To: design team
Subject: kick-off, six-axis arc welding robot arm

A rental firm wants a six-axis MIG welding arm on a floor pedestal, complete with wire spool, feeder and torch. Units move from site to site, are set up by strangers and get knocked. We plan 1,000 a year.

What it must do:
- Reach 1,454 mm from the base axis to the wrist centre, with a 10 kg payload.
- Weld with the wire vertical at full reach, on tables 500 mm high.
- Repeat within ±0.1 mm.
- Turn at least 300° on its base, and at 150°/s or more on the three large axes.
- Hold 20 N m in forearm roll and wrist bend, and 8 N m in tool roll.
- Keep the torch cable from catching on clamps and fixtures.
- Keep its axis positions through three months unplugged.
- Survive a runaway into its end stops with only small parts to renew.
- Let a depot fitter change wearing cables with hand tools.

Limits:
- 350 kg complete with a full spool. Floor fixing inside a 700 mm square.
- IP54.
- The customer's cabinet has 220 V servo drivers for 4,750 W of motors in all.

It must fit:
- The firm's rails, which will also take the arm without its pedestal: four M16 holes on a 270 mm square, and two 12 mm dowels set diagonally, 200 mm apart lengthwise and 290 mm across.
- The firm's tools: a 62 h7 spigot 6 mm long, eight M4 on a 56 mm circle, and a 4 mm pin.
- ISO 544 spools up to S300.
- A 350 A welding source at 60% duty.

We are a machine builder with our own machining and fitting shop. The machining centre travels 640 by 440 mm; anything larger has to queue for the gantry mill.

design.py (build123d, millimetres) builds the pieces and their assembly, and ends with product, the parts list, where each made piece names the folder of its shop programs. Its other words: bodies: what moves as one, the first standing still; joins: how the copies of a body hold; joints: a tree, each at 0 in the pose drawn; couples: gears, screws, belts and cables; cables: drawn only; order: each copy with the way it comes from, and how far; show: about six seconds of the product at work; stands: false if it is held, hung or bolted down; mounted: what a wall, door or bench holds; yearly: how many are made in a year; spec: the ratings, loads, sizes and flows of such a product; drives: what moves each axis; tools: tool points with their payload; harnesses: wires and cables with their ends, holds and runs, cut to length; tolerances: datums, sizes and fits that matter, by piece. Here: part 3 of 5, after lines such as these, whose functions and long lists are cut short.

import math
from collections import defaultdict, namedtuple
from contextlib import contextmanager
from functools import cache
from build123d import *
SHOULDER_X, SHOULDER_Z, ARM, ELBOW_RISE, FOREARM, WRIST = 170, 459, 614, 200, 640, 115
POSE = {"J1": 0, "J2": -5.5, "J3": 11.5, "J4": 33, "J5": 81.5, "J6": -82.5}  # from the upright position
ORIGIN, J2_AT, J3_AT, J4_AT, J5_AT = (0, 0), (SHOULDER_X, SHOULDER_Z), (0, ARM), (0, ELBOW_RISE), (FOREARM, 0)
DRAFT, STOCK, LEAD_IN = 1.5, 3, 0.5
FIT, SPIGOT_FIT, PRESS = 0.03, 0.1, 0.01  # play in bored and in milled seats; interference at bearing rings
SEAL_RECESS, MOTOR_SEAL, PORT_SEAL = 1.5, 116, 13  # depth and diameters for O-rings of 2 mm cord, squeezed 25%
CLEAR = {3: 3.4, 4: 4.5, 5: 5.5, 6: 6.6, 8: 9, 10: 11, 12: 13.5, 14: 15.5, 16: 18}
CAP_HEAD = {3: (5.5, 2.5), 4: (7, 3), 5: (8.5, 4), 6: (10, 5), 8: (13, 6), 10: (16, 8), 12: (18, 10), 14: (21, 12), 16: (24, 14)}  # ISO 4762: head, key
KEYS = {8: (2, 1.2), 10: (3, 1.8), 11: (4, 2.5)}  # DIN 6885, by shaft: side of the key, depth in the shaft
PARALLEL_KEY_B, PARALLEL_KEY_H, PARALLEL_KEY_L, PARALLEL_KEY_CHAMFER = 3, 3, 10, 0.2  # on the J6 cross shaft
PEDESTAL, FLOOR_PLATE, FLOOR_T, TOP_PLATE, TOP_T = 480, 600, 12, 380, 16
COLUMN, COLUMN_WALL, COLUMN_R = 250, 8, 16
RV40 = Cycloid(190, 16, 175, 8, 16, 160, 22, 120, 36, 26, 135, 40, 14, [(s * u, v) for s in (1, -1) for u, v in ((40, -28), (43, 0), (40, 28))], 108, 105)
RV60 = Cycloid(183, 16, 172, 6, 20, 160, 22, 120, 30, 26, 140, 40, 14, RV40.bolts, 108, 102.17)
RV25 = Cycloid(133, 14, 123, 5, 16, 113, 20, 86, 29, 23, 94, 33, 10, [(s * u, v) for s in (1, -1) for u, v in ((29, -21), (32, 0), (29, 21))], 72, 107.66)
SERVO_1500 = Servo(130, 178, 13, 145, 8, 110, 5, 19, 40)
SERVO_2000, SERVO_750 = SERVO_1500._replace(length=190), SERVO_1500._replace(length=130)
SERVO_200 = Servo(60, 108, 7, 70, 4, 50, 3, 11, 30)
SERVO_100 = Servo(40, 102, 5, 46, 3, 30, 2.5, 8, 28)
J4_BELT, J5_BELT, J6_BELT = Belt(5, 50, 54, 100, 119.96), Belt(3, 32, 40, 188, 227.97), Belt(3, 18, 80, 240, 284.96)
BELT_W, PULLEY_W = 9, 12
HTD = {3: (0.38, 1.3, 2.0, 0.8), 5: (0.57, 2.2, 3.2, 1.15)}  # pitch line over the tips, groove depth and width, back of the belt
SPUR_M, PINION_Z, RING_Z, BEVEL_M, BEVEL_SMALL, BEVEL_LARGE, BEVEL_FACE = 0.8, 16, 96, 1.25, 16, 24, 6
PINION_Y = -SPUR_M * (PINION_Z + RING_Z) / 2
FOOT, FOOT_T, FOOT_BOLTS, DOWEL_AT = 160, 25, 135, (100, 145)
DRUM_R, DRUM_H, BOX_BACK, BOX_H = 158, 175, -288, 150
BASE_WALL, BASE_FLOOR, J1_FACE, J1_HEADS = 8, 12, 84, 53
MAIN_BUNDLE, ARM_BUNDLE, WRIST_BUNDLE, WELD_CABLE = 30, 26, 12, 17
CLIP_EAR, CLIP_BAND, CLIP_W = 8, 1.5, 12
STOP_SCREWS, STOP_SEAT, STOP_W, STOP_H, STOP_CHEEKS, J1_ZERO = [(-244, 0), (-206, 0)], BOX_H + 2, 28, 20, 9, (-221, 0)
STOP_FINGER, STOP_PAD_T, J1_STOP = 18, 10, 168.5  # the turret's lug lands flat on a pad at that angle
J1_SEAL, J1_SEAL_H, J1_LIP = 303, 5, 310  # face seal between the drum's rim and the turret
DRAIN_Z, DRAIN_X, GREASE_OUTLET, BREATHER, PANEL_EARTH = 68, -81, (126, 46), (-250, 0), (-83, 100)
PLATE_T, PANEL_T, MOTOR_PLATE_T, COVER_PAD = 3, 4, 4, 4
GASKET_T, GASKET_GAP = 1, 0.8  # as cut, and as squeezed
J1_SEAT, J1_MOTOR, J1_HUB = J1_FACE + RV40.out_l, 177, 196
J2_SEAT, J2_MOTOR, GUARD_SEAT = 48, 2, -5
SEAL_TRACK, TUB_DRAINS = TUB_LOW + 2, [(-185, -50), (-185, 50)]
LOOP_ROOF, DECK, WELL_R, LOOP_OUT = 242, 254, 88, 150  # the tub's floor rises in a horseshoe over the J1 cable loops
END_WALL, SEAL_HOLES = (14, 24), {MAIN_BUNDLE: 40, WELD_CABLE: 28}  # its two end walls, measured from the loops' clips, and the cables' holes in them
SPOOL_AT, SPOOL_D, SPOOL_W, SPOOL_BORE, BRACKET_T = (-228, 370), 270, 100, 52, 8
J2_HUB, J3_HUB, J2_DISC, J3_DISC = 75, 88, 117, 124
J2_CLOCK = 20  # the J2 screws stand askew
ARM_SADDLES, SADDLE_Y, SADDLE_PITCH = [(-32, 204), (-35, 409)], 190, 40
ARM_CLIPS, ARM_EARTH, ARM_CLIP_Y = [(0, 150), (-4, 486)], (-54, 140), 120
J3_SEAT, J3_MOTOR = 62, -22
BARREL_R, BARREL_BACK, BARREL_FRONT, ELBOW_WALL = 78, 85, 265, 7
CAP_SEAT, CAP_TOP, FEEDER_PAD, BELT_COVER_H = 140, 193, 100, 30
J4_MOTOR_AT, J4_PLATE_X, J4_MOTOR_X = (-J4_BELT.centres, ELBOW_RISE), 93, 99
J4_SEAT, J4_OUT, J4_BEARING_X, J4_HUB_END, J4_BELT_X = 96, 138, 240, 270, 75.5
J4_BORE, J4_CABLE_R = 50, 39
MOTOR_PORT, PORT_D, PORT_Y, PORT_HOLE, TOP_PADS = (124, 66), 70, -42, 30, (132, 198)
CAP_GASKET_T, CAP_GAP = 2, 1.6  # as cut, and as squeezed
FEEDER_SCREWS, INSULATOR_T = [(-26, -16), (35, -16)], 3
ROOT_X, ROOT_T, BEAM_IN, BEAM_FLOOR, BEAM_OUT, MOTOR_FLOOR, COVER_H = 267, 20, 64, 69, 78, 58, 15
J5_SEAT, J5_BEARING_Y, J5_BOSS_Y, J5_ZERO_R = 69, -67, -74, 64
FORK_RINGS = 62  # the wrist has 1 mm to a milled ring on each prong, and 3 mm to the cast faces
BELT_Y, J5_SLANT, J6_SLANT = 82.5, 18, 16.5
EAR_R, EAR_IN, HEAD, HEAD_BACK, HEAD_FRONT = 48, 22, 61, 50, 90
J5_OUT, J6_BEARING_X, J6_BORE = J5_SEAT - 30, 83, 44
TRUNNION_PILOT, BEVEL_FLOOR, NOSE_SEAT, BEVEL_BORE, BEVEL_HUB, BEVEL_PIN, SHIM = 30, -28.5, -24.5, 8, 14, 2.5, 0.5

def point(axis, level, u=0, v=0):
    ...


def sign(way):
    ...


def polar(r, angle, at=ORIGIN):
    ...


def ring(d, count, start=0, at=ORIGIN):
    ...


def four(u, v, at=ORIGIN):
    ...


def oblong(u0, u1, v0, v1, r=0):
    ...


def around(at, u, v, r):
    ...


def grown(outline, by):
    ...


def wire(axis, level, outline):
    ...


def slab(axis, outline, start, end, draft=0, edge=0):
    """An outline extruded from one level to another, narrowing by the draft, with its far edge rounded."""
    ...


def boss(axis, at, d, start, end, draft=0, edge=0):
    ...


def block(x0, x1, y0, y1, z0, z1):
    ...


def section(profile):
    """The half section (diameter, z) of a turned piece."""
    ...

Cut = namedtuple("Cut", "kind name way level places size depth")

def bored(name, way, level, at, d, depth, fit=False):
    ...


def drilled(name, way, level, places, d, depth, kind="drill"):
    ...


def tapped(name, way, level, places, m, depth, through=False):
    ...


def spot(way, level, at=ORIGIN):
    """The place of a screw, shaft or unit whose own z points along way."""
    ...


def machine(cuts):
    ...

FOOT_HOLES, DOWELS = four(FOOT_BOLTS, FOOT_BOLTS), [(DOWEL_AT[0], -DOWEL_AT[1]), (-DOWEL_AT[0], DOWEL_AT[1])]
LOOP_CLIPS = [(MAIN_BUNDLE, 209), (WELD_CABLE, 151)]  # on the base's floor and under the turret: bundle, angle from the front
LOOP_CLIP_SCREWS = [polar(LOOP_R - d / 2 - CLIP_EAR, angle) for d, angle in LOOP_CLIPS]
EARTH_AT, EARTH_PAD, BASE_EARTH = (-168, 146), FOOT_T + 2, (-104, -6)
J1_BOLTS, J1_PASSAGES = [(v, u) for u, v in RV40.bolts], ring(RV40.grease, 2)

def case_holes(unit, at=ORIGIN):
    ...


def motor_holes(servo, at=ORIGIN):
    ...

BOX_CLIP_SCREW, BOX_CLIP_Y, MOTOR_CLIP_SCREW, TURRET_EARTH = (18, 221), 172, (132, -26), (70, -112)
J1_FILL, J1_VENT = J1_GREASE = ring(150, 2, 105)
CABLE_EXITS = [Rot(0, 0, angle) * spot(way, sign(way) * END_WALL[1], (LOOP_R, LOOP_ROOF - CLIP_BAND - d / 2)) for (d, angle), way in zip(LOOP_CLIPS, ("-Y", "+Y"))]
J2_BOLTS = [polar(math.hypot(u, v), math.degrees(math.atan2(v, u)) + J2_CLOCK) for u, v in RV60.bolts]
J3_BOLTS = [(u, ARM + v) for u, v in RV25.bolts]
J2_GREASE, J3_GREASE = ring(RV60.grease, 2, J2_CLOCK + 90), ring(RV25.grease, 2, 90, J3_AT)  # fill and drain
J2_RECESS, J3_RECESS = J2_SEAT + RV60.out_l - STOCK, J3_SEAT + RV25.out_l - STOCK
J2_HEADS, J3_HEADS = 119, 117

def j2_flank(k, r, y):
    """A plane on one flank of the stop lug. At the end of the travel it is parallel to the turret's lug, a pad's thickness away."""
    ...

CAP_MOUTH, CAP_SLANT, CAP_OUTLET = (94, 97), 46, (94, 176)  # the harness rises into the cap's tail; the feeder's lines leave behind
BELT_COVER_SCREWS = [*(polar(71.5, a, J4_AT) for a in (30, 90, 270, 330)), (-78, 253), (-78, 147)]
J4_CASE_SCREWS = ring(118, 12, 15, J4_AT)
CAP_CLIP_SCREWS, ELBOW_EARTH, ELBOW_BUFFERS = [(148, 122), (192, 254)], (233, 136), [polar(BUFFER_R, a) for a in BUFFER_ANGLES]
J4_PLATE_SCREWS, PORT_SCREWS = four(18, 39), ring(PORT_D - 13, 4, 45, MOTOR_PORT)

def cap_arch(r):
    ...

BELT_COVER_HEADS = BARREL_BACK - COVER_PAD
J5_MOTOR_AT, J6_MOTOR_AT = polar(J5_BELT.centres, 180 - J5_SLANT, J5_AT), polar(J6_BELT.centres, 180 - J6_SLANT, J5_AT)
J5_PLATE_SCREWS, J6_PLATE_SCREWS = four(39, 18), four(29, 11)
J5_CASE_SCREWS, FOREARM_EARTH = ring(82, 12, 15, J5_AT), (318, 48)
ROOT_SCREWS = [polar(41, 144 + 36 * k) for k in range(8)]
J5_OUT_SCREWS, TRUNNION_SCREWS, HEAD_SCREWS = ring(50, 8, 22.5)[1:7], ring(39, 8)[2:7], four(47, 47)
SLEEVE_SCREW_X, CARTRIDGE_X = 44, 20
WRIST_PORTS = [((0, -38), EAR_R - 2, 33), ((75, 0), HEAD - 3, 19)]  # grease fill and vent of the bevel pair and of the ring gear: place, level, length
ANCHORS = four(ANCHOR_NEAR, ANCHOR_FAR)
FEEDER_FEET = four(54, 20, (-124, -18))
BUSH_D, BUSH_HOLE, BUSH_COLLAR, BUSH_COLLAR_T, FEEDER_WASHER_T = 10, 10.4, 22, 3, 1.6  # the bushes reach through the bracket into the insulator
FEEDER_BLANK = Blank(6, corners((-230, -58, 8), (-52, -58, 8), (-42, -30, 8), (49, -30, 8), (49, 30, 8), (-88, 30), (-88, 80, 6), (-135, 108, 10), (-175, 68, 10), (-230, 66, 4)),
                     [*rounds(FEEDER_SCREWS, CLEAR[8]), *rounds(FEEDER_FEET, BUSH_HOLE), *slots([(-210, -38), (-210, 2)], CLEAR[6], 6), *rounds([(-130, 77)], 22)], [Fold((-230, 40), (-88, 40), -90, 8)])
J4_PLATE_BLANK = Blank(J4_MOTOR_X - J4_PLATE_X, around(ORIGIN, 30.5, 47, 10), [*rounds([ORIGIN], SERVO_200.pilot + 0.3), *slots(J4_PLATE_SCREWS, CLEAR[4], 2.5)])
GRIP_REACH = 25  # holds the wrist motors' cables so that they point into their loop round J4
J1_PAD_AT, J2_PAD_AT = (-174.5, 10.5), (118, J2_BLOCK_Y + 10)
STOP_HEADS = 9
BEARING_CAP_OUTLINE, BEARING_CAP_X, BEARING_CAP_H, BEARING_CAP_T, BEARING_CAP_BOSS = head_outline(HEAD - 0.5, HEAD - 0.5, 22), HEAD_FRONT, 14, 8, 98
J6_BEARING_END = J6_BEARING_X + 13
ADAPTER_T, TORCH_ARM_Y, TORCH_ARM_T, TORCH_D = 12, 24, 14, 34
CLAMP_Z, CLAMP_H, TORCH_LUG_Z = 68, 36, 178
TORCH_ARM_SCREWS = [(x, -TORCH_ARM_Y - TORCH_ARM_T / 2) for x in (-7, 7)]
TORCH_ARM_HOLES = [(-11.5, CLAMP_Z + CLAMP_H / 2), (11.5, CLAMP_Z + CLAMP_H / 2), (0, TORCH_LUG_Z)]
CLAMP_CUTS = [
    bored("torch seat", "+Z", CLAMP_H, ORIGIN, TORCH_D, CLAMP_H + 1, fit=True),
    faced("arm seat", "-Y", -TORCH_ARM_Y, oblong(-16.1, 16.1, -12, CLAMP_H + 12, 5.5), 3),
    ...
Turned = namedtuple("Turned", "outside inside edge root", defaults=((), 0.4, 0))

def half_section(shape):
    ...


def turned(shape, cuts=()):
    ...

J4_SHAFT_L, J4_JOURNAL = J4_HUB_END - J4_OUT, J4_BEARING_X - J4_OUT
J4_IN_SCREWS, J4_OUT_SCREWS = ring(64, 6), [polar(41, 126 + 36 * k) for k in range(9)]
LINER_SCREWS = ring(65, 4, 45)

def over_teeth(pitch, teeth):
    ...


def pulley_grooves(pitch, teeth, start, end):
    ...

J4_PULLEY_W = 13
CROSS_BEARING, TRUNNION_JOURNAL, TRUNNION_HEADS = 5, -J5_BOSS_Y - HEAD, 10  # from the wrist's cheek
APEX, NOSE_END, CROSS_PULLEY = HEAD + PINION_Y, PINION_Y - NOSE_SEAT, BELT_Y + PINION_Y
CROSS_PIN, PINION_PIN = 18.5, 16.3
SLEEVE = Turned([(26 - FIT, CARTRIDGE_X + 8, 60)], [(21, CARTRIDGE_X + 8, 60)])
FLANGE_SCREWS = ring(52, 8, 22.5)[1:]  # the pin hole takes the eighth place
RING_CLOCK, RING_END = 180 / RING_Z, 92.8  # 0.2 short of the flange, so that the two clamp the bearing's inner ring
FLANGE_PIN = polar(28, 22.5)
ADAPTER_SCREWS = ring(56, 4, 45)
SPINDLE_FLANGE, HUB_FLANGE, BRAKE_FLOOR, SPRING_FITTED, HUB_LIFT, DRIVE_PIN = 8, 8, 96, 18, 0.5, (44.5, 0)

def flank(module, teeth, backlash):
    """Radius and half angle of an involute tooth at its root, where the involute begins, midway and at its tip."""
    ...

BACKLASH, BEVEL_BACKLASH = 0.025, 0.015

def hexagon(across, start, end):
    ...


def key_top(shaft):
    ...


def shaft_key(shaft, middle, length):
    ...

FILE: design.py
def make_face_seal():
    bore, top = J1_SEAL - 8, SEAL_TRACK - DRUM_H + J1_SEAL_H
    with BuildPart() as seal:
        revolve(section([(bore, 0), (J1_SEAL, 0), (J1_SEAL, J1_SEAL_H), (bore + 4, J1_SEAL_H), (J1_LIP + 1, top - 0.6), (J1_LIP + 1, top), (J1_LIP - 2, top), (bore, J1_SEAL_H + 0.5)]), Axis.Z)
    return seal.part


def make_foam_wrap(r, bundle, width):
    """As the elbow's cap squeezes it into its arch."""
    with BuildPart() as foam:
        add(slab("X", cap_arch(r), 0, width) & block(0, width, CAP_SEAT + (CAP_GASKET_T - CAP_GAP) / 2, CAP_TOP, -30, 30))
        add(boss("X", (CAP_SEAT + r - 1, 0), bundle, 0, width), mode=Mode.SUBTRACT)
    return foam.part


def make_o_ring(bore, cord):
    with BuildPart() as seal:
        Torus((bore + cord) / 2, cord / 2)
    return seal.part


def make_grommet(bore, hole, wall):
    lip = round(1.16 * hole)
    return turned(Turned([(lip, -2.5, 0), (hole, 0, wall), (lip, wall, wall + 2.5)], [(bore, -2.5, wall + 2.5)], 0.8))


def make_cable_seal(bundle):
    hole = SEAL_HOLES[bundle]
    return turned(Turned([(hole + 1.6, -12, 0), (hole + 8, 0, 4)], [(bundle, -12, 4)], 1))


def make_buffer():
    return turned(Turned([(26, 0, 22)], [(10.5, 0, 11), (17, 11, 22)], 0.8))


def make_clip(d):
    """A cushioned P-clip: the screw at the origin, the bundle along y."""
    centre = (d / 2 + CLIP_EAR, d / 2 + CLIP_BAND)
    with BuildPart() as clip:
        add(slab("Z", [(0, 0, CLIP_W / 2), (centre[0] - 1, -CLIP_W / 2, 0), (centre[0] - 1, CLIP_W / 2, 0)], 0, 2))
        Hole(CLEAR[6] / 2)
        add(boss("Y", centre, d + 2 * CLIP_BAND, -CLIP_W / 2, CLIP_W / 2))
        add(boss("Y", centre, d, -CLIP_W, CLIP_W), mode=Mode.SUBTRACT)
    return clip.part


SADDLE_RISE = WELD_CABLE / 2 + 3

def make_saddle():
    with BuildPart() as saddle:
        add(slab("Z", [(-SADDLE_PITCH / 2, 0, 7), (SADDLE_PITCH / 2, 0, 7)], 0, 3))
        with GridLocations(SADDLE_PITCH, 0, 2, 1):
            Hole(CLEAR[5] / 2)
        add(boss("Y", (0, SADDLE_RISE), WELD_CABLE + 5, -7, 7))
        add(boss("Y", (0, SADDLE_RISE), WELD_CABLE, -8, 8), mode=Mode.SUBTRACT)
    return saddle.part


# ================================================================ bought drive units, their insides
def servo_sockets(servo):
    """Mouth and way out of the power and of the encoder socket."""
    if servo.side == 130:
        return [((82, 0, 52 - servo.length), (1, 0, 0)), ((58, 0, 13 - servo.length), (1, 0, 0))]
    if servo.side == 60:
        return [((30, -14, z - servo.length), (1, 0, 0)) for z in (36, 16)]
    return [((25, -10, z - servo.length), (0, -1, 0)) for z in (30, 14)]


def rotor_steps(servo, gap):
    """Encoder disc, brake disc and magnet drum on the shaft, or the room that they turn in."""
    s, n = servo.side, servo.length
    rows = [(0.5 * s, -0.94 * n, -0.92 * n), (servo.shaft, -0.92 * n, -0.76 * n), (0.62 * s, -0.76 * n, -0.72 * n), (servo.shaft, -0.72 * n, -0.6 * n), (0.56 * s, -0.6 * n, -0.16 * n), (servo.shaft, -0.16 * n, servo.shaft_l)]
    return Turned([(d + 2 * gap, a + (gap if k % 2 else -gap), b + (-gap if k % 2 else gap)) for k, (d, a, b) in enumerate(rows)], edge=0.2)


def make_servo_case(servo):
    half, back = servo.side / 2, -servo.length
    with BuildPart() as case:
        add(slab("Z", around(ORIGIN, half, half, 24 if half > 50 else half / 7), -servo.flange_t, 0))
        add(boss("Z", ORIGIN, servo.pilot - SPIGOT_FIT, 0, servo.pilot_l))
        with BuildSketch(Plane.XY.offset(-servo.flange_t)):
            Rectangle(servo.side - 1, servo.side - 1)
            if half > 50:  # ribbed frame
                Rectangle(124, 124, rotation=45, mode=Mode.INTERSECT)
                with PolarLocations(half, 4), GridLocations(0, 9, 1, 4):
                    Rectangle(9, 4, mode=Mode.SUBTRACT)
            else:
                with Locations(*four(half, half)):
                    RectangleRounded(*[2 * (half - motor_holes(servo)[0][0]) + 2 * servo.screw + 0.5] * 2, servo.screw, mode=Mode.SUBTRACT)
        extrude(amount=back + servo.flange_t + (38 if half > 50 else 0))
        if half > 50:  # brake shield and encoder cap
            add([boss("Z", ORIGIN, 120, back + 38, back + 26, edge=4), boss("Z", ORIGIN, 86, back + 26, back, edge=5)])
        for (at, out), d in zip(servo_sockets(servo), (20, 14)):
            mouth = Plane(at, x_dir=(0, 0, 1), z_dir=out).location
            add((boss("Z", ORIGIN, d, -24, 0) if half > 50 else block(-6.5, 6.5, -6, 6, -12, 0)).moved(mouth))
        machine([drilled("flange", "+Z", 0, motor_holes(servo), 5.5 if servo.screw == 4 else CLEAR[servo.screw], servo.flange_t)])
        revolve(half_section(rotor_steps(servo, 0.4)), Axis.Z, mode=Mode.SUBTRACT)
    return case.part


SHAFT_THREAD = [tapped("input gear", "+Z", SERVO_1500.shaft_l, [ORIGIN], 6, 18)]


def make_servo_rotor(servo):
    with BuildPart() as rotor:
        revolve(half_section(rotor_steps(servo, 0)), Axis.Z)
        if servo.side > 100:
            add(block(5, 12, -3, 3, 12, 37))  # key 6 x 6
            machine(SHAFT_THREAD)
        else:
            add(shaft_key(servo.shaft, servo.shaft_l - 10, 18))
    return rotor.part


def make_cycloid_case(unit):
    spigot, neck = unit.spigot - SPIGOT_FIT, unit.circle - CAP_HEAD[unit.screw][0] - 2
    outside = [(spigot, -unit.spigot_l, -9.4), (unit.spigot - 3, -9.4, -6.6), (spigot, -6.6, 0), (unit.flange, 0, unit.flange_t), (neck, unit.flange_t, unit.neck_l)]
    return turned(Turned(outside, [(unit.back + 0.6, -unit.spigot_l, -14), (unit.out + 0.6, -14, unit.neck_l)], 0.2), [drilled("case", "+Z", unit.flange_t, case_holes(unit), CLEAR[unit.screw], unit.flange_t)])


def carrier_threads(unit):
    return [tapped("output", "+Z", unit.out_l, unit.bolts, unit.bolt, 21)]


def make_cycloid_carrier(unit):
    through, grease = unit.back_l + unit.out_l, unit.grease / 2
    ways = [bored("sleeve", "-Z", -unit.back_l, ORIGIN, 32, 32), bored("sun", "-Z", -unit.back_l, ORIGIN, 17, through - 2), drilled("grease", "+Z", unit.out_l, [(0, grease), (0, -grease)], 6, through)]
    return turned(Turned([(unit.back, -unit.back_l, -13.7), (unit.out - SPIGOT_FIT, -13.7, unit.out_l)]), ways + carrier_threads(unit))


INPUT_GEARS = {40: 84, 60: 74, 25: 104}  # length, by the reducer's size


def make_input_gear(length):
    with BuildPart() as gear:
        revolve(half_section(Turned([(30, 8, 46), (16, 46, length)], [(SERVO_1500.shaft + FIT, 8, SERVO_1500.shaft_l), (CLEAR[6], SERVO_1500.shaft_l, length)])), Axis.Z)
        add(block(5, 12.3, -3.02, 3.02, 8, 39), mode=Mode.SUBTRACT)
    return gear.part


J4_OUT_THREADS, J4_IN_THREADS = [tapped("output", "+Z", J4_OUT - J4_SEAT, J4_OUT_SCREWS, 5, 10)], [tapped("input", "-Z", -14, J4_IN_SCREWS, 3, 8)]
J5_OUT_THREADS = [tapped("output", "-Z", J5_OUT - J5_SEAT, J5_OUT_SCREWS, 4, 11)]


def make_j4_reducer_housing():
    return turned(Turned([(128, -8, 0), (106 - SPIGOT_FIT, 0, 38)], [(72.6, -8, 19.7), (96.6, 19.7, 38)]), [drilled("flange", "+Z", 0, ring(118, 12, 15), CLEAR[4], 8)])


def make_j4_reducer_output():
    return turned(Turned([(96, 20, 42)], [(62.6, 20, 39), (66, 39, 42)]), J4_OUT_THREADS)


def make_j4_wave_generator():
    return turned(Turned([(72 - FIT, -14, 19), (62, 19, 37)], [(56, -14, 37)]), J4_IN_THREADS)


def make_j5_reducer_housing():
    return turned(Turned([(72 - FIT, -26, 0), (90, 0, 5)], [(62.6, -26, -12), (50.6, -12, -2), (10.6, -2, 5)]), [drilled("flange", "+Z", 5, ring(82, 12, 15), CLEAR[3], 5)])


def make_j5_reducer_output():
    return turned(Turned([(62 - FIT, -30, -12.3)]), J5_OUT_THREADS)


def make_j5_wave_generator():
    with BuildPart() as shaft:
        revolve(half_section(Turned([(50, -11.7, -2.3), (10, -2.3, BELT_Y - J5_SEAT + PULLEY_W / 2)])), Axis.Z)
        add(shaft_key(10, BELT_Y - J5_SEAT, PARALLEL_KEY_L))
    return shaft.part


def pulley_thread(pitch, teeth, bore, hub=0):
    """The set screw bears on the key; it stands in the hub, or among the teeth if there is none."""
    outside = 10 if hub else over_teeth(pitch, teeth) / 2
    return [tapped("set screw", "+X", outside, [(0, -PULLEY_W / 2 - hub / 2 if hub else 0)], 4, outside - bore / 2 + 1, True)]


def make_pulley(pitch, teeth, bore, hub=0):
    tip, half = over_teeth(pitch, teeth), PULLEY_W / 2
    steps = [(20, -half - hub, -half)] * bool(hub) + [(tip + 4, -half, 1 - half), (tip, 1 - half, half - 1), (tip + 4, half - 1, half)]
    with BuildPart() as pulley:
        revolve(half_section(Turned(steps, [(bore + FIT, -half - hub, half)], 0.15)), Axis.Z)
        pulley_grooves(pitch, teeth, 1 - half, half - 1)
        add(block(0, key_top(bore) + 0.2, -KEYS[bore][0] / 2, KEYS[bore][0] / 2, -half - hub, half), mode=Mode.SUBTRACT)
        machine(pulley_thread(pitch, teeth, bore, hub))
    return pulley.part


def make_belt(belt):
    """The large pulley turns about the origin and the small one lies on x."""
    land, depth, width, back = HTD[belt.pitch]
    line = [(x, 0, teeth * belt.pitch / (2 * math.pi)) for x, teeth in ((0, belt.large), (belt.centres, belt.small))]
    path, tooth, inside = wire("Z", -BELT_W / 2, line), [(-0.45 * width, land), (-0.25 * width, land + 0.85 * depth), (0.25 * width, land + 0.85 * depth), (0.45 * width, land)], []
    for k in range(belt.teeth):
        for along, down in tooth:
            t = (k + 0.5 + along / belt.pitch) / belt.teeth
            inside.append(path @ t + Vector(0, 0, 1).cross(path % t) * down)
    with BuildPart() as loop:
        extrude(Face(wire("Z", -BELT_W / 2, grown(line, back)), [Wire.make_polygon(inside)]), BELT_W, (0, 0, 1))
    return loop.part


def make_bevel_gear(teeth, mate, end, pin_at, clock):
    """Straight teeth that run toward the apex at the origin."""
    cone, heel = math.atan2(teeth, mate), BEVEL_M * math.hypot(teeth, mate) / 2
    along, out, toe = Vector(math.sin(cone), 0, math.cos(cone)), Vector(math.cos(cone), 0, -math.sin(cone)), 1 - BEVEL_FACE / heel
    virtual, bore, hub = teeth / math.cos(cone), BEVEL_BORE + PRESS, BEVEL_HUB
    side = [(r * math.cos(math.radians(half)) - BEVEL_M * virtual / 2, r * math.sin(math.radians(half))) for r, half in flank(BEVEL_M, virtual, BEVEL_BACKLASH)]
    side[0] = (side[0][0] - 0.2, side[0][1])
    form = [along * heel + out * up + Vector(0, s * wide, 0) for s, row in ((1, side), (-1, side[::-1])) for up, wide in row]
    root, under = (along * heel - out * BEVEL_M * f for f in (1.25, 1.7))
    with BuildPart() as gear:
        revolve(section([(bore, root.Z * toe), (2 * root.X * toe, root.Z * toe), (2 * root.X + 0.2, root.Z + 0.1), (2 * root.X + 0.2, under.Z + 0.8), (hub, under.Z + 0.8), (hub, end), (bore, end)]), Axis.Z)
        with PolarLocations(0, teeth, clock):
            add(Solid.make_loft([Wire.make_polygon([p * f for p in form]) for f in (toe, 1)], ruled=True))
        add(boss("X", (0, pin_at), BEVEL_PIN, -hub, hub), mode=Mode.SUBTRACT)
    return gear.part


# ================================================================ bought connectors and welding equipment
def make_socket():
    with BuildPart() as socket:
        add(slab("Z", around(ORIGIN, 21.5, 46.5, 4), 0, 4))
        add(slab("Z", around(ORIGIN, 21.5, 36.5, 5), 4, 29))
        add(slab("Z", around(ORIGIN, 17.5, 32.5, 3), 18, 29), mode=Mode.SUBTRACT)
        add(slab("Z", around(ORIGIN, 17, 29.5, 2), -8, 32))  # 42-way insert
        with Locations((0, 0, 32)), GridLocations(5, 7.5, 6, 7):
            Box(2, 2, 8, mode=Mode.SUBTRACT)
        for side in (1, -1):  # locking levers
            add([slab("X", [(side * 13, 16, 5), (side * 30, 40, 4)], x, x + 2.5) for x in (-24, 21.5)])
            add(boss("X", (side * 30, 40), 6, -22, 22))
        machine([drilled("flange", "+Z", 4, four(16, 41.5), CLEAR[4], 4)])
    return socket.part


def stud(name, way, tip, at, m, length):
    return Cut("stud", name, way, tip, [at], m, length)


TONGUE_Y, TONGUE_STUD = 2, (0, -30)
TERMINAL_STUDS = [stud("supply", "+Z", 48, ORIGIN, 8, 32), stud("lug", "-Y", TONGUE_Y - 14, TONGUE_STUD, 8, 14)]


def make_weld_terminal():
    with BuildPart() as terminal:
        add(slab("Z", [(-25, 0, 7), (0, -1, 18), (25, 0, 7), (0, 1, 18)], 0, 4))
        revolve(half_section(Turned([(26, -16, 0), (32, 0, 16), (8, 16, 48)])), Axis.Z)
        add([block(-9, 9, TONGUE_Y, TONGUE_Y + 6, -40, -16), boss("Y", TONGUE_STUD, 8, TONGUE_Y, TONGUE_Y - 14)])  # tongue and stud for the lug
        machine([drilled("flange", "+Z", 4, [(-25, 0), (25, 0)], CLEAR[4], 4)])
    return terminal.part


LUG_T, LUG_MOUTH = 3.6, (46, 0, 8.5)


def make_cable_lug():
    """The stud at the origin, the cable along x."""
    with BuildPart() as lug:
        add(slab("Z", [(0, 0, 12.5), (26, -6, 0), (26, 6, 0)], 0, LUG_T))
        Hole(4.2)
        add(boss("X", LUG_MOUTH[1:], 16.8, 19, LUG_MOUTH[0]))
    return lug.part


def make_gas_inlet():
    with BuildPart() as union:
        revolve(half_section(Turned([(10, -16, 0), (15, 0, 20)])), Axis.Z)
        add(hexagon(17, 0, 6))
        Hole(3)
    return union.part


def make_grease_nipple():
    with BuildPart() as nipple:
        revolve(half_section(Turned([(10, -14, 0), (9, 0, 8), (4.6, 8, 11), (6.5, 11, 15)], edge=0.6)), Axis.Z)  # cone head DIN 71412
        add(hexagon(17, 0, 5))
        Hole(1)
    return nipple.part


def make_grease_outlet():
    with BuildPart() as valve:
        revolve(half_section(Turned([(10, -14, 0), (11, 0, 14)], edge=0.6)), Axis.Z)
        add(hexagon(17, 0, 5))
        Hole(2)
    return valve.part


def make_grease_union():
    return turned(Turned([(8, -8, 0), (11, 0, 18)], [(4, -8, 18)]))


FEEDER_DECK, ROLLS, FEEDER_NOSE, FEEDER_TAIL = FEEDER_PAD + FEEDER_BLANK.t, (-92, -154), 24, -222
FEEDER_THREADS = [tapped("feet", "-Z", FEEDER_DECK + INSULATOR_T, FEEDER_FEET, 6, 14)]
FEEDER_FRONT, CONTROL_PORT, VALVE_PORT, AIR_PORT, WELD_STUD, WELD_LUG_Y = -54, (-8, 125), (-32, 125), (14, 242), (-24, ELBOW_RISE), 28
FEEDER_STUD = [stud("lug", "+Y", WELD_LUG_Y + 14, WELD_STUD, 8, 14)]


def make_feeder_frame():
    with BuildPart() as frame:
        add(slab("Z", oblong(-190, FEEDER_FRONT, -48, 14, 6), FEEDER_DECK + INSULATOR_T, 138))
        add(slab("Y", oblong(-194, -42, 136, 254, 14), -26, -10))
        add(slab("Y", oblong(-194, -42, 141, 152, 5), -10, 12))
        for x, lean in zip(ROLLS, (1, -1)):  # pressure arms with their rolls, wire guides and tension rods
            add(slab("Y", [(x - lean * 20, 238, 8), (x, 228, 14), (x + lean * 32, 238, 7)][::lean], -10, 14))
            add(boss("Y", (x, ELBOW_RISE + 15.5), 30, -10, 8))
            add([boss("Y", at, 9, 14, 17) for at in ((x - lean * 20, 238), (x, 224))])
            add(slab("Y", around((x + lean * 32, ELBOW_RISE), 8, 14, 3), -10, 12))
            add(boss("Z", (x + lean * 32, 2), 8, 210, 258))
        add(slab("Y", around((sum(ROLLS) / 2, ELBOW_RISE), 7, 7, 2), -10, 8))
        add(boss("X", J4_AT, 16, -190, FEEDER_TAIL))
        add(boss("X", J4_AT, 3, FEEDER_TAIL, -40), mode=Mode.SUBTRACT)
        add([boss("Y", (x, ELBOW_RISE - 20), 10.2, -26, 0) for x in ROLLS], mode=Mode.SUBTRACT)
        machine(FEEDER_THREADS)
    return frame.part


def make_feeder_motor():
    with BuildPart() as motor:
        add(slab("Y", oblong(-172, -74, 146, 214, 22), -26, -66, edge=6))
        add(boss("X", (-82, 176), 58, -80, -214, edge=8))
        with Locations(*(spot("+Y", 0, (x, ELBOW_RISE - 20)) for x in ROLLS)):  # feed rolls
            add(Solid.revolve(half_section(Turned([(10, -28, -9), (39, -9, 8), (36, 8, 22)], edge=1)), 360, Axis.Z))
    return motor.part


def make_feeder_knob():
    with BuildPart() as knob:
        revolve(half_section(Turned([(20, 0, 32)], edge=1.5)), Axis.Z)
        with PolarLocations(11, 10):
            Cylinder(2, 70, mode=Mode.SUBTRACT)
    return knob.part


def make_torch_socket():
    with BuildPart() as socket:
        add([boss("X", J4_AT, 18, -52, -36), boss("X", J4_AT, 26, -10, 4), boss("X", J4_AT, 38, 4, FEEDER_NOSE, edge=2)])
        add(slab("Y", around(WELD_STUD, 15, 13, 3), -9, WELD_LUG_Y))
        add(boss("Y", WELD_STUD, 8, WELD_LUG_Y, WELD_LUG_Y + 14))
        add([slab("X", [(*J4_AT, 14), (*AIR_PORT, 8)], 10, FEEDER_NOSE - 2), boss("X", AIR_PORT, 11, 10, 4)])  # air nipple
        add([boss("X", AIR_PORT, 5, 4, 18), slab("X", [(*J4_AT, 2), (*AIR_PORT, 2)], 14, 18), boss("X", J4_AT, 5, 13, FEEDER_NOSE), boss("X", J4_AT, 2, -52, 13)], mode=Mode.SUBTRACT)  # air and wire ways
    return socket.part


def make_torch_body():
    with BuildPart() as body:
        revolve(half_section(Turned([(TORCH_D - FIT, 64, 116), (32, 116, 166), (26, 166, 172), (31, 172, 194)], [(20, 64, 194)], 0.8)), Axis.Z)
        add(block(-7, 7, -TORCH_ARM_Y, -12, TORCH_LUG_Z - 5, TORCH_LUG_Z + 7))
        machine(TORCH_THREADS)
    return body.part


TORCH_CORE = (61, 197)


def make_torch_insulator():
    """Keeps the live core and both nuts off the body."""
    return turned(Turned([(33.5, TORCH_CORE[0], 64), (20, 64, 194), (31, 194, TORCH_CORE[1])], [(14, *TORCH_CORE)]))


def make_insulating_bush():
    sleeve = FEEDER_BLANK.t + INSULATOR_T - 1
    return turned(Turned([(BUSH_COLLAR, -BUSH_COLLAR_T, 0), (BUSH_D, 0, sleeve)], [(6.4, -BUSH_COLLAR_T, sleeve)], 0.2))


TORCH_THREADS = [tapped("lug", "-Y", -TORCH_ARM_Y, [(0, TORCH_LUG_Z)], 4, 9)]
NECK_START, NECK_STRAIGHT, NECK_R, NECK_BEND, NECK_END, NOZZLE_L = 222, 48, 90, 35, 34, 84
NECK_TIP = Pos(0, -NECK_R, NECK_START + NECK_STRAIGHT) * Rot(NECK_BEND, 0, 0) * Pos(0, NECK_R, NECK_END)


def make_torch_nut(d, length):
    with BuildPart() as nut:
        revolve(half_section(Turned([(d, 0, length)], [(5, 0, length)], 1.2)), Axis.Z)
        add(hexagon(d - 2.5, 0, length), mode=Mode.INTERSECT)
    return nut.part


def make_torch_neck():
    with BuildPart() as neck:
        with BuildLine(Plane.YZ):
            Line((0, NECK_START), (0, NECK_START + NECK_STRAIGHT))
            bend = CenterArc((-NECK_R, NECK_START + NECK_STRAIGHT), NECK_R, 0, NECK_BEND)
            PolarLine(bend @ 1, NECK_END, 90 + NECK_BEND)
        with BuildSketch(Plane.XY.offset(NECK_START)):
            Circle(8.5)
            Circle(2.5, mode=Mode.SUBTRACT)
        sweep()
    return neck.part


def make_gas_nozzle():
    with BuildPart() as nozzle:
        revolve(section([(17, 14), (20, 14), (20, 55), (15, NOZZLE_L), (12.5, NOZZLE_L), (17, 55)]), Axis.Z)
    return nozzle.part


def make_contact_tip():
    gas_ways = [bored("gas", "-Z", 0, ORIGIN, 5, 46), drilled("diffuser", "+X", 6, [(0, 42)], 3, 12), drilled("diffuser", "+Y", 6, [(0, 36)], 3, 12)]
    return turned(Turned([(19, 0, 14), (17, 14, 30), (11, 30, 54), (7, 54, NOZZLE_L), (1.2, NOZZLE_L, NOZZLE_L + 12)], edge=0.3), gas_ways)


def make_spool():
    with BuildPart() as spool:
        revolve(half_section(Turned([(SPOOL_D, 0, 6), (150, 6, SPOOL_W - 6), (SPOOL_D, SPOOL_W - 6, SPOOL_W)], [(SPOOL_BORE, 0, SPOOL_W)], 1)), Axis.Z)
        with BuildSketch(Plane.XY, Plane.XY.offset(SPOOL_W - 3)):  # ribbed cheeks
            Circle(SPOOL_D / 2 - 6)
            Circle(53, mode=Mode.SUBTRACT)
            with PolarLocations(0, 9):
                Rectangle(SPOOL_D, 3, mode=Mode.SUBTRACT)
        extrude(amount=3, mode=Mode.SUBTRACT)
        with Locations(DRIVE_PIN):
            Hole(5)
    return spool.part


def make_conduit_socket():
    with BuildPart() as socket:
        revolve(half_section(Turned([(12, -20, 0), (30, 0, 6), (27, 6, 120), (20, 120, 250)], [(4, -20, 250)], 1)), Axis.Z)
    return socket.part


FLOOR = Location()
BASE = Pos(0, 0, PEDESTAL) * Rot(0, 0, 180)
TURRET = BASE * Rot(0, 0, POSE["J1"])
LOWER = TURRET * Pos(SHOULDER_X, 0, SHOULDER_Z) * Rot(0, POSE["J2"], 0)
ELBOW = LOWER * Pos(0, 0, ARM) * Rot(0, POSE["J3"], 0)
FORE = ELBOW * Pos(0, 0, ELBOW_RISE) * Rot(POSE["J4"], 0, 0)
HAND = FORE * Pos(FOREARM, 0, 0) * Rot(0, POSE["J5"], 0)
SPIN = HAND * Rot(POSE["J6"], 0, 0) * spot("+X", 0)
TOOL = SPIN * Pos(0, 0, WRIST)


def at(frame, *p):
    return [round(v, 3) for v in (frame * Pos(*p)).position]


def toward(frame, *v):
    return [round(c, 6) for c in ((frame * Pos(*v)).position - frame.position).normalized()]


# ================================================================ copies, bodies and the order of assembly
# Unplated cap screws are of class 12.9. Screws without a lock washer go in with medium thread lock, grease plugs with thread sealant,
# and the faces of trunnion, J6 bearing cap and belt cover with anaerobic flange sealant
# Pressed lip seals, spring pins, clinch fasteners and bearing rings that are drawn at their seats' size grip by their own oversize or fit class
PLACES, BODIES, JOINS, STEPS = defaultdict(list), defaultdict(list), [], [[]]
UP, DOWN = (0, 0, 1), (0, 0, -1)


def copy(piece, body, place):
    PLACES[piece].append(place)
    BODIES[body].append(f"{piece}-{len(PLACES[piece])}")
    return BODIES[body][-1]


def step(names, frame=FLOOR, come=UP, travel=120, **how):
    STEPS[-1].append({"put": names, **(how or ({"from": toward(frame, *come), "travel": travel} if STEPS[-1] else {}))})


def put(piece, body, place, come=UP, travel=120, **how):
    """Fits one copy; "come" is the side that it comes from, in its own frame."""
    step([name := copy(piece, body, place)], place, come, travel, **how)
    return name


@contextmanager
def group(name, frame=FLOOR, come=UP, travel=200):
    STEPS.append([])
    yield
    steps = STEPS.pop()
    STEPS[-1].append({"group": name, "steps": steps})
    step(["@" + name], frame, come, travel)


def screws(piece, body, frame, way, level, places, travel=None, side=None):
    """Screws that have no room above them are brought over their holes from one side."""
    names, travel = [copy(piece, body, frame * spot(way, level, p)) for p in places], travel or int(piece.rpartition("x")[2]) + 2
    path = side and [[travel * c for c in toward(frame * spot(way, level), *UP)], [250 * c for c in toward(frame, *side)]]
    step(names, frame * spot(way, level), travel=travel, **({"path": path} if side else {}))
    return names


def bearing(piece, outer_body, inner_body, place, come=UP, balls=False):
    names = [copy(piece + " outer ring", outer_body, place), copy(piece + " inner ring", inner_body, place)]
    step(names + ([copy(piece + " balls", outer_body, place)] if balls else []), place, come, 80)
    return names


CLIPS = {}


def clip(hold, d, body, frame, way, level, screw, angle):
    """A P-clip whose loop lies at that angle from its screw."""
    place = frame * Plane(point(way, level, *screw), x_dir=point(way, 0, *polar(1, angle)), z_dir=point(way, sign(way))).location
    CLIPS[hold] = {"by": put(f"Cable clip {d}", body, place, travel=40), "at": at(place, d / 2 + CLIP_EAR, 0, d / 2 + CLIP_BAND), "along": toward(place, 0, 1, 0),
                   "after": screws("Screw M6x12", body, place, "+Z", 2, [ORIGIN])[0]}


EARTHS = {}


def earth(piece, body, place, name=None):
    """An earth screw and its lock washer, with room under them for the ring terminal."""
    put("Earth lock washer", body, place * Pos(0, 0, 0.8), travel=400)
    EARTHS[(name or body) + " earth"] = (piece, place, *screws("Earth screw M4x10", body, place, "+Z", 1.6, [ORIGIN], 400))


def stud_nut(body, place):
    put("Spring washer M8", body, place, travel=35)
    put("Lug nut", body, place * Pos(0, 0, 2), travel=35)


def cable_lug(body, place):
    put("Welding cable lug", body, place, travel=20)
    stud_nut(body, place * Pos(0, 0, LUG_T))
    return place


def port_seals(body, frame, way, seat, places):
    screws("Grease port O-ring", body, frame, way, seat - sign(way) * SEAL_RECESS / 2, places, 20)


def saddle(hold, body, place, screw):
    CLIPS[hold] = {"by": put("Cable saddle", body, place), "at": at(place, 0, 0, SADDLE_RISE), "along": toward(place, 0, 1, 0),
                   "after": screws(screw, body, place, "+Z", 3, [(-SADDLE_PITCH / 2, 0), (SADDLE_PITCH / 2, 0)])[0]}


def cycloid(joint, unit, size, case_body, carrier_body, seat, clock=0):
    with group(joint + " reducer", seat):
        step([copy(f"Reducer {size} case", case_body, seat), copy(f"Reducer {size} carrier", carrier_body, seat * Rot(0, 0, clock))])
        put(f"Reducer {size} O-ring", case_body, seat * Pos(0, 0, -8), DOWN, 40)
    screws(f"Screw M{unit.screw}x{25 if unit is RV25 else 30}", case_body, seat, "+Z", unit.flange_t, case_holes(unit))


MOTORS = {}


def motor(joint, servo, watts, body, place):
    step(names := [copy(f"Servo motor {watts} W", body, place), copy(f"Servo rotor {watts} W", joint + " rotor", place)])
    MOTORS[joint] = (servo, body, place, names)


def main_motor(joint, servo, watts, size, body, place):
    put("Motor O-ring", body, place * Pos(0, 0, SEAL_RECESS / 2), DOWN, 420 if joint == "J1" else 220)
    with group(joint + " motor", place, DOWN, 420 if joint == "J1" else 220):
        motor(joint, servo, watts, body, place)
        put(f"Reducer {size} input gear", joint + " rotor", place)
        screws(f"Screw M6x{INPUT_GEARS[size] - 24}", joint + " rotor", place, "+Z", INPUT_GEARS[size], [ORIGIN])
    screws("Screw M8x25", body, place, "-Z", -servo.flange_t, motor_holes(servo))


PULLEYS = {"J4 motor pulley": (5, J4_BELT.small, SERVO_200.shaft), "J5 motor pulley": (3, J5_BELT.small, SERVO_200.shaft), "J5 pulley": (3, J5_BELT.large, 10),
           "J6 motor pulley": (3, J6_BELT.small, SERVO_100.shaft, 8), "J6 pulley": (3, J6_BELT.large, 10)}


def pulley(piece, body, place):
    put(piece, body, place, travel=40)
    screws("Set screw M4x5", body, place, "+X", key_top(PULLEYS[piece][2]) + 5, pulley_thread(*PULLEYS[piece])[0].places, 40)


# pedestal
put("Floor plate", "base", FLOOR)
JOINS.append([put("Column", "base", Pos(0, 0, FLOOR_T)), "Floor plate-1", "weld"])  # MAG fillet welds
for turn in range(0, 360, 90):
    gusset = put("Gusset", "base", Rot(0, 0, turn) * spot("-Y", FLOOR_T / 2, (COLUMN / 2, FLOOR_T)), (1, 1, 0))
    JOINS += [[gusset, "Column-1", "weld"], [gusset, "Floor plate-1", "weld"]]
JOINS.append([put("Top plate", "base", Pos(0, 0, PEDESTAL - TOP_T)), "Column-1", "weld"])
ANCHOR_COPIES = screws("Floor anchor", "base", FLOOR, "+Z", FLOOR_T, ANCHORS, 120)
for pin, place in zip(("Dowel 12x30", "Diamond pin 12x30"), DOWELS):
    JOINS.append([put(pin, "base", BASE * spot("+Z", 1 - TOP_T, place) * Rot(0, 0, math.degrees(math.atan2(place[1], place[0])))), "Top plate-1", "press"])

# J1. Both cable loops are clipped into the open base, and under the turret while the stand's props carry it, never while it hangs; they roll in as it comes down.
with group("base and turret"):
    put("Base", "base", BASE)
    put("J1 stop", "base", STOP := BASE * Pos(0, 0, STOP_SEAT))
    screws("Screw M10x25", "base", STOP, "+Z", STOP_HEADS, STOP_SCREWS, 40)
    for level, come in ((-STOP_FINGER / 2, UP), (STOP_FINGER / 2 + STOP_PAD_T, DOWN)):
        JOINS.append([put("Stop pad", "base", STOP * spot("-Y", level, J1_PAD_AT), come, 20), "J1 stop-1", "glue"])
    JOINS.append([put("Glide liner", "base", BASE * Pos(0, 0, BASE_FLOOR), travel=200), "Base-1", "glue"])
    JOINS.append([put("J1 face seal", "base", BASE * Pos(0, 0, DRUM_H - J1_SEAL_H)), "Base-1", "press"])
    screws("Breather", "base", BASE, "-Z", 0, [BREATHER], 20)
    DRAIN_UNION, = screws("Grease union", "base", BASE, "-X", DRAIN_X, [(0, DRAIN_Z)], 20)
    earth("Base-1", "base", BASE * spot("+Z", BASE_FLOOR, BASE_EARTH) * Rot(0, 0, 200))
    for hold, (d, angle), screw in zip(("base", "weld base"), LOOP_CLIPS, LOOP_CLIP_SCREWS):
        clip(hold, d, "base", BASE, "+Z", BASE_FLOOR, screw, angle)
    port_seals("base", BASE, "+Z", J1_FACE, J1_PASSAGES)
    with group("turret"):
        put("Turret", "turret", TURRET)
        cycloid("J1", RV40, 40, "turret", "base", TURRET * spot("-Z", J1_SEAT), 90)
        for hold, (d, angle), screw in zip(("tub", "weld tub"), LOOP_CLIPS, LOOP_CLIP_SCREWS):
            clip(hold, d, "turret", TURRET, "-Z", LOOP_ROOF, screw, angle)
        clip("motors", WELD_CABLE, "turret", TURRET, "+Z", DECK, MOTOR_CLIP_SCREW, 170)
        earth("Turret-1", "turret", TURRET * spot("+Z", DECK, TURRET_EARTH) * Rot(0, 0, 45))
    screws("Screw M14x50", "base", BASE, "-Z", J1_HEADS, J1_BOLTS)
for side in (-1, 1):
    holes = [p for p in FOOT_HOLES if p[1] * side > 0]
    screws("Spring washer M16", "base", BASE, "+Z", FOOT_T, holes, 20, (0, side, 0))
    screws("Screw M16x45", "base", BASE, "+Z", FOOT_T + 3.5, holes, side=(0, side, 0))
screws("Earth lock washer M6", "base", BASE, "+Z", EARTH_PAD, [EARTH_AT], 20)  # on bare metal, for the user's earth strap
screws("Earth screw M6x12", "base", BASE, "+Z", EARTH_PAD + 0.8, [EARTH_AT])
# Both cables leave the base through split plugs; inside the bundle's plug, butyl mastic fills the gaps between its cables.
JOINS += [[put(f"Cable seal {d}", "turret", TURRET * place, path=[[15 * c for c in toward(TURRET * place, *UP)], [0, 0, 200]]), "Turret-1", "press"] for d, place in zip(SEAL_HOLES, CABLE_EXITS)]
FILL_UNION, = screws("Grease union", "turret", TURRET, "+Z", J1_MOTOR, [J1_FILL], 420)
screws("Grease plug M8x8", "turret", TURRET, "+Z", J1_MOTOR, [J1_VENT], 420)
main_motor("J1", SERVO_1500, 1500, 40, "turret", TURRET * spot("-Z", J1_MOTOR) * Rot(0, 0, 90))

# J2
cycloid("J2", RV60, 60, "turret", "lower arm", TURRET * spot("+Y", J2_SEAT, J2_AT), POSE["J2"] - J2_CLOCK)
main_motor("J2", SERVO_2000, 2000, 60, "turret", TURRET * spot("+Y", J2_MOTOR, J2_AT) * Rot(0, 0, 180))
with group("lower arm", LOWER, (0, 1, 0)):
    put("Lower arm", "lower arm", LOWER)
    JOINS += [[put("Stop pad", "lower arm", LOWER * j2_flank(k, *J2_PAD_AT).location, travel=20), "Lower arm-1", "glue"] for k in range(2)]
    port_seals("lower arm", LOWER, "-Y", J2_RECESS + STOCK, J2_GREASE)
    port_seals("lower arm", LOWER, "-Y", J3_RECESS + STOCK, J3_GREASE)
screws("Screw M14x50", "lower arm", LOWER, "+Y", J2_HEADS, J2_BOLTS)
screws("Grease plug M8x8", "lower arm", LOWER, "+Y", J2_DISC, J2_GREASE)

# J3 and J4
J4_UNIT, J4_SHAFT_AT = ELBOW * spot("+X", J4_SEAT, J4_AT), FORE * spot("+X", J4_OUT)
J4_MOTOR, J4_PLATE = ELBOW * spot("-X", J4_MOTOR_X, J4_MOTOR_AT) * Rot(0, 0, 90), ELBOW * spot("+X", J4_PLATE_X, J4_MOTOR_AT)

with group("elbow", ELBOW, (0, -1, 0), 20):
    put("Elbow housing", "elbow", ELBOW)
    cycloid("J3", RV25, 25, "elbow", "lower arm", ELBOW * spot("+Y", J3_SEAT), -POSE["J3"])
    screws("Stop buffer", "elbow", ELBOW, "+Y", J3_SEAT, ELBOW_BUFFERS, 120)
    screws("Screw M10x30", "elbow", ELBOW, "+Y", J3_SEAT + 11, ELBOW_BUFFERS)
    main_motor("J3", SERVO_750, 750, 25, "elbow", ELBOW * spot("+Y", J3_MOTOR) * Rot(0, 0, -90))
    with group("J4 reducer", J4_UNIT, DOWN):
        step([copy("J4 reducer housing", "elbow", J4_UNIT), copy("J4 reducer output", "forearm", FORE * spot("+X", J4_SEAT)), copy("J4 wave generator", "J4 input", J4_UNIT)])
        put("J4 hollow shaft", "forearm", J4_SHAFT_AT)
        screws("Screw M5x16", "forearm", J4_SHAFT_AT, "+Z", 8, J4_OUT_SCREWS, 160)
    screws("Screw M4x16", "elbow", ELBOW, "-X", J4_SEAT - 8, J4_CASE_SCREWS)
    outer, inner = bearing("J4 bearing", "elbow", "forearm", FORE * spot("+X", J4_BEARING_X), balls=True)
    JOINS += [[outer, "Elbow housing-1", "press"], [inner, "J4 hollow shaft-1", "glue"]]  # retaining compound: a press on aluminium would take up the thin bearing's play
    JOINS.append([put("J4 shaft seal", "elbow", ELBOW * spot("-X", BARREL_FRONT, J4_AT), DOWN), "Elbow housing-1", "press"])
    # The wrist harness is fed through the hub, tied to the shaft through the open side box, and wound on by turning J4; it is renewed the same way.
    JOINS.append([put("Cable grip", "forearm", J4_SHAFT_AT * Pos(0, J4_CABLE_R, J4_JOURNAL)), "J4 hollow shaft-1", "press"])
    put("J4 pulley", "J4 input", J4_UNIT * Pos(0, 0, -14 - J4_PULLEY_W), DOWN)
    screws("Screw M3x20", "J4 input", J4_UNIT, "-Z", -14 - J4_PULLEY_W, J4_IN_SCREWS)
    with group("J4 motor", J4_MOTOR, DOWN):
        motor("J4", SERVO_200, 200, "elbow", J4_MOTOR)
        put("J4 motor plate", "elbow", J4_PLATE, DOWN)
        screws("Screw M4x12", "elbow", J4_MOTOR, "-Z", -SERVO_200.flange_t, motor_holes(SERVO_200))
    screws("Screw M4x16", "elbow", J4_PLATE, "+Z", J4_PLATE_BLANK.t, J4_PLATE_SCREWS)
    pulley("J4 motor pulley", "J4 rotor", J4_MOTOR * Pos(0, 0, J4_MOTOR_X - J4_BELT_X))
    put("J4 belt", "elbow", ELBOW * spot("+X", J4_BELT_X, J4_AT) * Rot(0, 0, 180), in_place="wound")  # slipped on with the motor slid in, then tensioned
    put("Belt cover", "elbow", ELBOW, (-1, 0, 0), 40)
    screws("Screw M4x12", "elbow", ELBOW, "-X", BELT_COVER_HEADS, BELT_COVER_SCREWS, 45)
    put("J4 liner", "elbow", LINER := ELBOW * spot("+X", BARREL_BACK - BELT_COVER_H, J4_AT), DOWN)
    screws("Screw M3x10", "elbow", LINER, "-Z", -4, LINER_SCREWS)
    put("Motor port plate", "elbow", ELBOW * spot("-Y", PORT_Y), travel=20)
    screws("Screw M4x12", "elbow", ELBOW, "-Y", PORT_Y - PLATE_T, PORT_SCREWS)
    put("Motor port grommet", "elbow", PORT := ELBOW * spot("-Y", PORT_Y, MOTOR_PORT), travel=20)
STEPS[-1][-1] = {"put": ["@elbow"], "path": [[40 * c for c in toward(ELBOW, 0, -1, 0)], [0, 0, 400]]}
screws("Screw M10x40", "lower arm", LOWER, "+Y", J3_HEADS, J3_BOLTS, 60)
screws("Grease plug M8x8", "lower arm", LOWER, "+Y", J3_DISC, J3_GREASE)
put("Forearm", "forearm", FORE, (1, 0, 0))
screws("Screw M6x30", "forearm", FORE, "+X", ROOT_X + ROOT_T, ROOT_SCREWS)

# wrist, with the J6 gears
AXIAL, PINION, CROSS, TRUNNION_AT = HAND * spot("+X", 0), HAND * spot("+X", 0, (PINION_Y, 0)), HAND * spot("-Y", PINION_Y), HAND * spot("-Y", -HEAD)
with group("wrist", FORE, (1, 0, 0)):
    put("Wrist housing", "wrist", HAND)
    JOINS.append([put("J6 inner seal", "wrist", AXIAL * Pos(0, 0, 61)), "Wrist housing-1", "press"])
    outer, _ = bearing("Nose bearing", "wrist", "J6 cross shaft", CROSS * Pos(0, 0, NOSE_END))
    JOINS.append([outer, "Wrist housing-1", "press"])
    put("Bevel shim", "wrist", PINION * Pos(0, 0, CARTRIDGE_X - SHIM))
    put("Bevel wheel", "J6 pinion", PINION, path=[[4.8 * c for c in toward(HAND, -1, -0.25, 0)], [60 * c for c in toward(HAND, 0, -1, 0)]])
    with group("pinion cartridge", PINION):
        put("J6 pinion shaft", "J6 pinion", PINION)
        front = bearing("Pinion bearing", "wrist", "J6 pinion", PINION * Pos(0, 0, 60), DOWN)
        put("Bearing sleeve", "wrist", PINION, DOWN)
        for outer, inner in (front, bearing("Pinion bearing", "wrist", "J6 pinion", PINION * Pos(0, 0, CARTRIDGE_X), DOWN)):
            JOINS += [[outer, "Wrist housing-1", "press"], [inner, "J6 pinion shaft-1", "press"]]
    JOINS.append([put("Spring pin 2.5x14", "J6 pinion", PINION * spot("+X", -BEVEL_HUB / 2, (0, PINION_PIN)), DOWN), "Bevel wheel-1", "press"])
    screws("Set screw M3x3", "wrist", HAND, "-Y", PINION_Y - SLEEVE.outside[0][0] / 2 - 3, [(SLEEVE_SCREW_X, 0)])
    with group("J6 output", AXIAL):
        put("J6 ring gear", "flange", SPIN * Rot(0, 0, RING_CLOCK))
        bearing("J6 bearing", "wrist", "flange", AXIAL * Pos(0, 0, J6_BEARING_X))
        with group("tool flange", SPIN):  # the dowel is pressed in on the bench, with the flange's back on the anvil
            put("Tool flange", "flange", SPIN)
            JOINS.append([put("Dowel 4x14", "flange", TOOL * Pos(*FLANGE_PIN, -7)), "Tool flange-1", "press"])  # m6 in H7, and shut in by the adapter
        screws("Screw M3x25", "flange", SPIN, "+Z", WRIST - 4, FLANGE_SCREWS, 35)
    put("J6 bearing shim", "wrist", AXIAL * Pos(0, 0, J6_BEARING_END))
    put("J6 bearing cap", "wrist", AXIAL * Pos(0, 0, BEARING_CAP_X))
    screws("Screw M5x16", "wrist", AXIAL, "+Z", BEARING_CAP_X + BEARING_CAP_T - 3, HEAD_SCREWS)
    JOINS.append([put("J6 shaft seal", "wrist", AXIAL * spot("-Z", BEARING_CAP_X + BEARING_CAP_H), DOWN), "J6 bearing cap-1", "press"])
    for way in ("+Z", "-Z"):
        for port, level, _ in WRIST_PORTS:
            screws("Grease plug M8x8", "wrist", HAND, way, sign(way) * level, [port])

# J5: the reducer carries the left ear, the trunnion the right
J5_UNIT = FORE * spot("+Y", J5_SEAT, J5_AT)
step([copy("J5 reducer housing", "forearm", J5_UNIT), copy("J5 reducer output", "wrist", HAND * spot("+Y", J5_SEAT)), copy("J5 wave generator", "J5 input", J5_UNIT)], J5_UNIT)
screws("Screw M3x12", "forearm", FORE, "+Y", J5_SEAT + 5, J5_CASE_SCREWS)
screws("Screw M4x25", "wrist", HAND, "-Y", EAR_IN + 1, J5_OUT_SCREWS, 150)
pulley("J5 pulley", "J5 input", FORE * spot("+Y", BELT_Y, J5_AT))
JOINS.append([put("J5 shaft seal", "forearm", FORE * spot("-Y", -FORK_RINGS, J5_AT)), "Forearm-1", "press"])
with group("trunnion", TRUNNION_AT):
    put("Trunnion", "wrist", TRUNNION_AT)
    put("Bevel shim", "wrist", TRUNNION_AT * Pos(0, 0, CROSS_BEARING + 8), DOWN)
    with group("cross shaft", CROSS, DOWN):
        put("J6 cross shaft", "J6 cross shaft", CROSS)
        outer, inner = bearing("Cross shaft bearing", "wrist", "J6 cross shaft", TRUNNION_AT * Pos(0, 0, CROSS_BEARING))  # with rubber seals, which shut the gear room on this side
        JOINS += [[outer, "Trunnion-1", "press"], [inner, "J6 cross shaft-1", "press"]]
        put("Bevel pinion", "J6 cross shaft", CROSS, DOWN)
        JOINS.append([put("Spring pin 2.5x14", "J6 cross shaft", CROSS * spot("+X", -BEVEL_HUB / 2, (0, CROSS_PIN))), "Bevel pinion-1", "press"])
    outer, inner = bearing("J5 bearing", "forearm", "wrist", HAND * spot("-Y", J5_BEARING_Y), DOWN, balls=True)
    JOINS += [[inner, "Trunnion-1", "press"], [outer, "Forearm-1", "glue"]]  # removable retaining compound, which sets once the ring has found its place
screws("Screw M4x20", "wrist", TRUNNION_AT, "+Z", TRUNNION_HEADS, TRUNNION_SCREWS, 30)
put("Parallel key", "J6 cross shaft", CROSS * spot("+X", key_top(10) - PARALLEL_KEY_H, (0, CROSS_PULLEY)) * Rot(0, 0, 90), travel=10)
pulley("J6 pulley", "J6 cross shaft", CROSS * Pos(0, 0, CROSS_PULLEY))

# wire feeder and torch
with group("wire feeder", ELBOW, (-1, 0, 1)):
    step([copy("Wire feeder frame", "elbow", ELBOW), copy("Wire feeder gear motor", "elbow", ELBOW), copy("Wire feeder torch socket", "elbow", ELBOW),
          *(copy(f"Wire feeder {end} knob", "elbow", ELBOW * Pos(x + lean * 32, 2, 258)) for end, x, lean in zip(("front", "rear"), ROLLS, (1, -1)))])
    put("Feeder insulator", "elbow", ELBOW * Pos(0, 0, FEEDER_DECK), DOWN)
    put("Feeder bracket", "elbow", ELBOW * Pos(0, 0, FEEDER_PAD), DOWN)
    step([copy("Insulating bush", "elbow", ELBOW * Pos(*foot, FEEDER_PAD)) for foot in FEEDER_FEET], ELBOW, DOWN, 20)
    screws("Feeder washer", "elbow", ELBOW, "-Z", FEEDER_PAD - BUSH_COLLAR_T, FEEDER_FEET, 20)
    screws("Screw M6x25", "elbow", ELBOW, "-Z", FEEDER_PAD - BUSH_COLLAR_T - FEEDER_WASHER_T, FEEDER_FEET)
screws("Screw M8x20", "elbow", ELBOW, "+Z", FEEDER_DECK, FEEDER_SCREWS)
with group("torch holder", TOOL):
    put("Torch arm", "flange", TOOL * spot("-Y", -TORCH_ARM_Y))
    put("Torch adapter", "flange", TOOL, DOWN)
    screws("Screw M6x16", "flange", TOOL, "-Z", 6.5, TORCH_ARM_SCREWS, 30)
screws("Screw M4x20", "flange", TOOL, "+Z", ADAPTER_T, ADAPTER_SCREWS)
with group("torch", TOOL, (0, 1, 0)):
    step([copy("Torch body", "flange", TOOL), copy("Torch insulator", "flange", TOOL), copy("Torch core", "flange", TOOL * Pos(0, 0, TORCH_CORE[0])),
          copy("Torch cable nut", "flange", TOOL * Pos(0, 0, 44)), copy("Torch neck nut", "flange", TOOL * Pos(0, 0, TORCH_CORE[1])),
          copy("Torch neck", "flange", TOOL), copy("Contact tip", "flange", TOOL * NECK_TIP), copy("Gas nozzle", "flange", TOOL * NECK_TIP)])
    JOINS.append([put("Torch clamp", "flange", TOOL * Pos(0, 0, CLAMP_Z), DOWN), "Torch body-1", "clamp"])
    screws("Screw M4x20", "flange", TOOL * Pos(0, 0, CLAMP_Z), "+Y", 10, CLAMP_CUTS[3].places)
screws("Screw M4x20", "flange", TOOL, "-Y", -TORCH_ARM_Y - TORCH_ARM_T, TORCH_ARM_HOLES)

# The arm harness is drawn up from the tub through the lower arm to the elbow, and each clip and earth screw is closed on it.
earth("Lower arm-1", "lower arm", LOWER * spot("+Y", ARM_CLIP_Y, ARM_EARTH) * Rot(0, 0, -90))
put("Elbow cap gasket", "elbow", ELBOW * spot("-Y", CAP_SEAT + (CAP_GAP + CAP_GASKET_T) / 2), DOWN)
earth("Elbow housing-1", "elbow", ELBOW * spot("+Y", CAP_SEAT, ELBOW_EARTH) * Rot(0, 0, -135))
earth("Forearm-1", "forearm", FORE * spot("-Y", -BEAM_FLOOR - 2, FOREARM_EARTH))
clip("box", ARM_BUNDLE, "turret", TURRET, "+Y", BOX_CLIP_Y, BOX_CLIP_SCREW, 125)
for hold, screw in zip(("arm low", "arm high"), ARM_CLIPS):
    clip(hold, ARM_BUNDLE, "lower arm", LOWER, "+Y", ARM_CLIP_Y, screw, 180)
clip("cap", ARM_BUNDLE, "elbow", ELBOW, "+Y", CAP_SEAT, CAP_CLIP_SCREWS[0], 90 + CAP_SLANT)
GRIP_PLATE = ELBOW * spot("+Y", CAP_SEAT, CAP_CLIP_SCREWS[1]) * Rot(0, 0, 145)
with group("grip plate", GRIP_PLATE):
    put("Cable grip plate", "elbow", GRIP_PLATE)
    put("Cable grip grommet", "elbow", GRIP_PLATE * Pos(GRIP_REACH, 0, 0))
LAST_CLIP, = screws("Screw M6x12", "elbow", GRIP_PLATE, "+Z", PLATE_T, [ORIGIN])

# The two wrist motors: J5 is plugged through the open J6 window, and J6 through the hand window on the left.
PLUGGED = dict.fromkeys(MOTORS, LAST_CLIP)
for joint, servo, watts, way, centre, turn, holes in (("J5", SERVO_200, 200, "+Y", J5_MOTOR_AT, 180, J5_PLATE_SCREWS), ("J6", SERVO_100, 100, "-Y", J6_MOTOR_AT, -90, J6_PLATE_SCREWS)):
    plate = FORE * spot(way, sign(way) * MOTOR_FLOOR, centre)
    with group(joint + " motor", plate):
        motor(joint, servo, watts, "forearm", plate * Rot(0, 0, turn))
        put(joint + " motor plate", "forearm", plate)
        screws("Screw M4x12" if servo is SERVO_200 else "Screw M3x8", "forearm", plate, "-Z", -servo.flange_t, motor_holes(servo))
        pulley(joint + " motor pulley", joint + " rotor", plate * Rot(0, 0, turn) * Pos(0, 0, BELT_Y - MOTOR_FLOOR))
    PLUGGED[joint] = screws("Screw M4x10", "forearm", plate, "+Z", MOTOR_PLATE_T, holes, 30)[0]
for joint, side, slant in (("J5", 1, J5_SLANT), ("J6", -1, J6_SLANT)):
    put(joint + " belt", "forearm", FORE * spot("-Y", side * BELT_Y, J5_AT) * Rot(0, 0, 180 - slant), in_place="wound")  # slipped on with its pulley, then tensioned

# connector plate, and the hatch that carries the encoder battery board
PANEL = BASE * spot("+X", BOX_BACK - GASKET_GAP - PANEL_T)
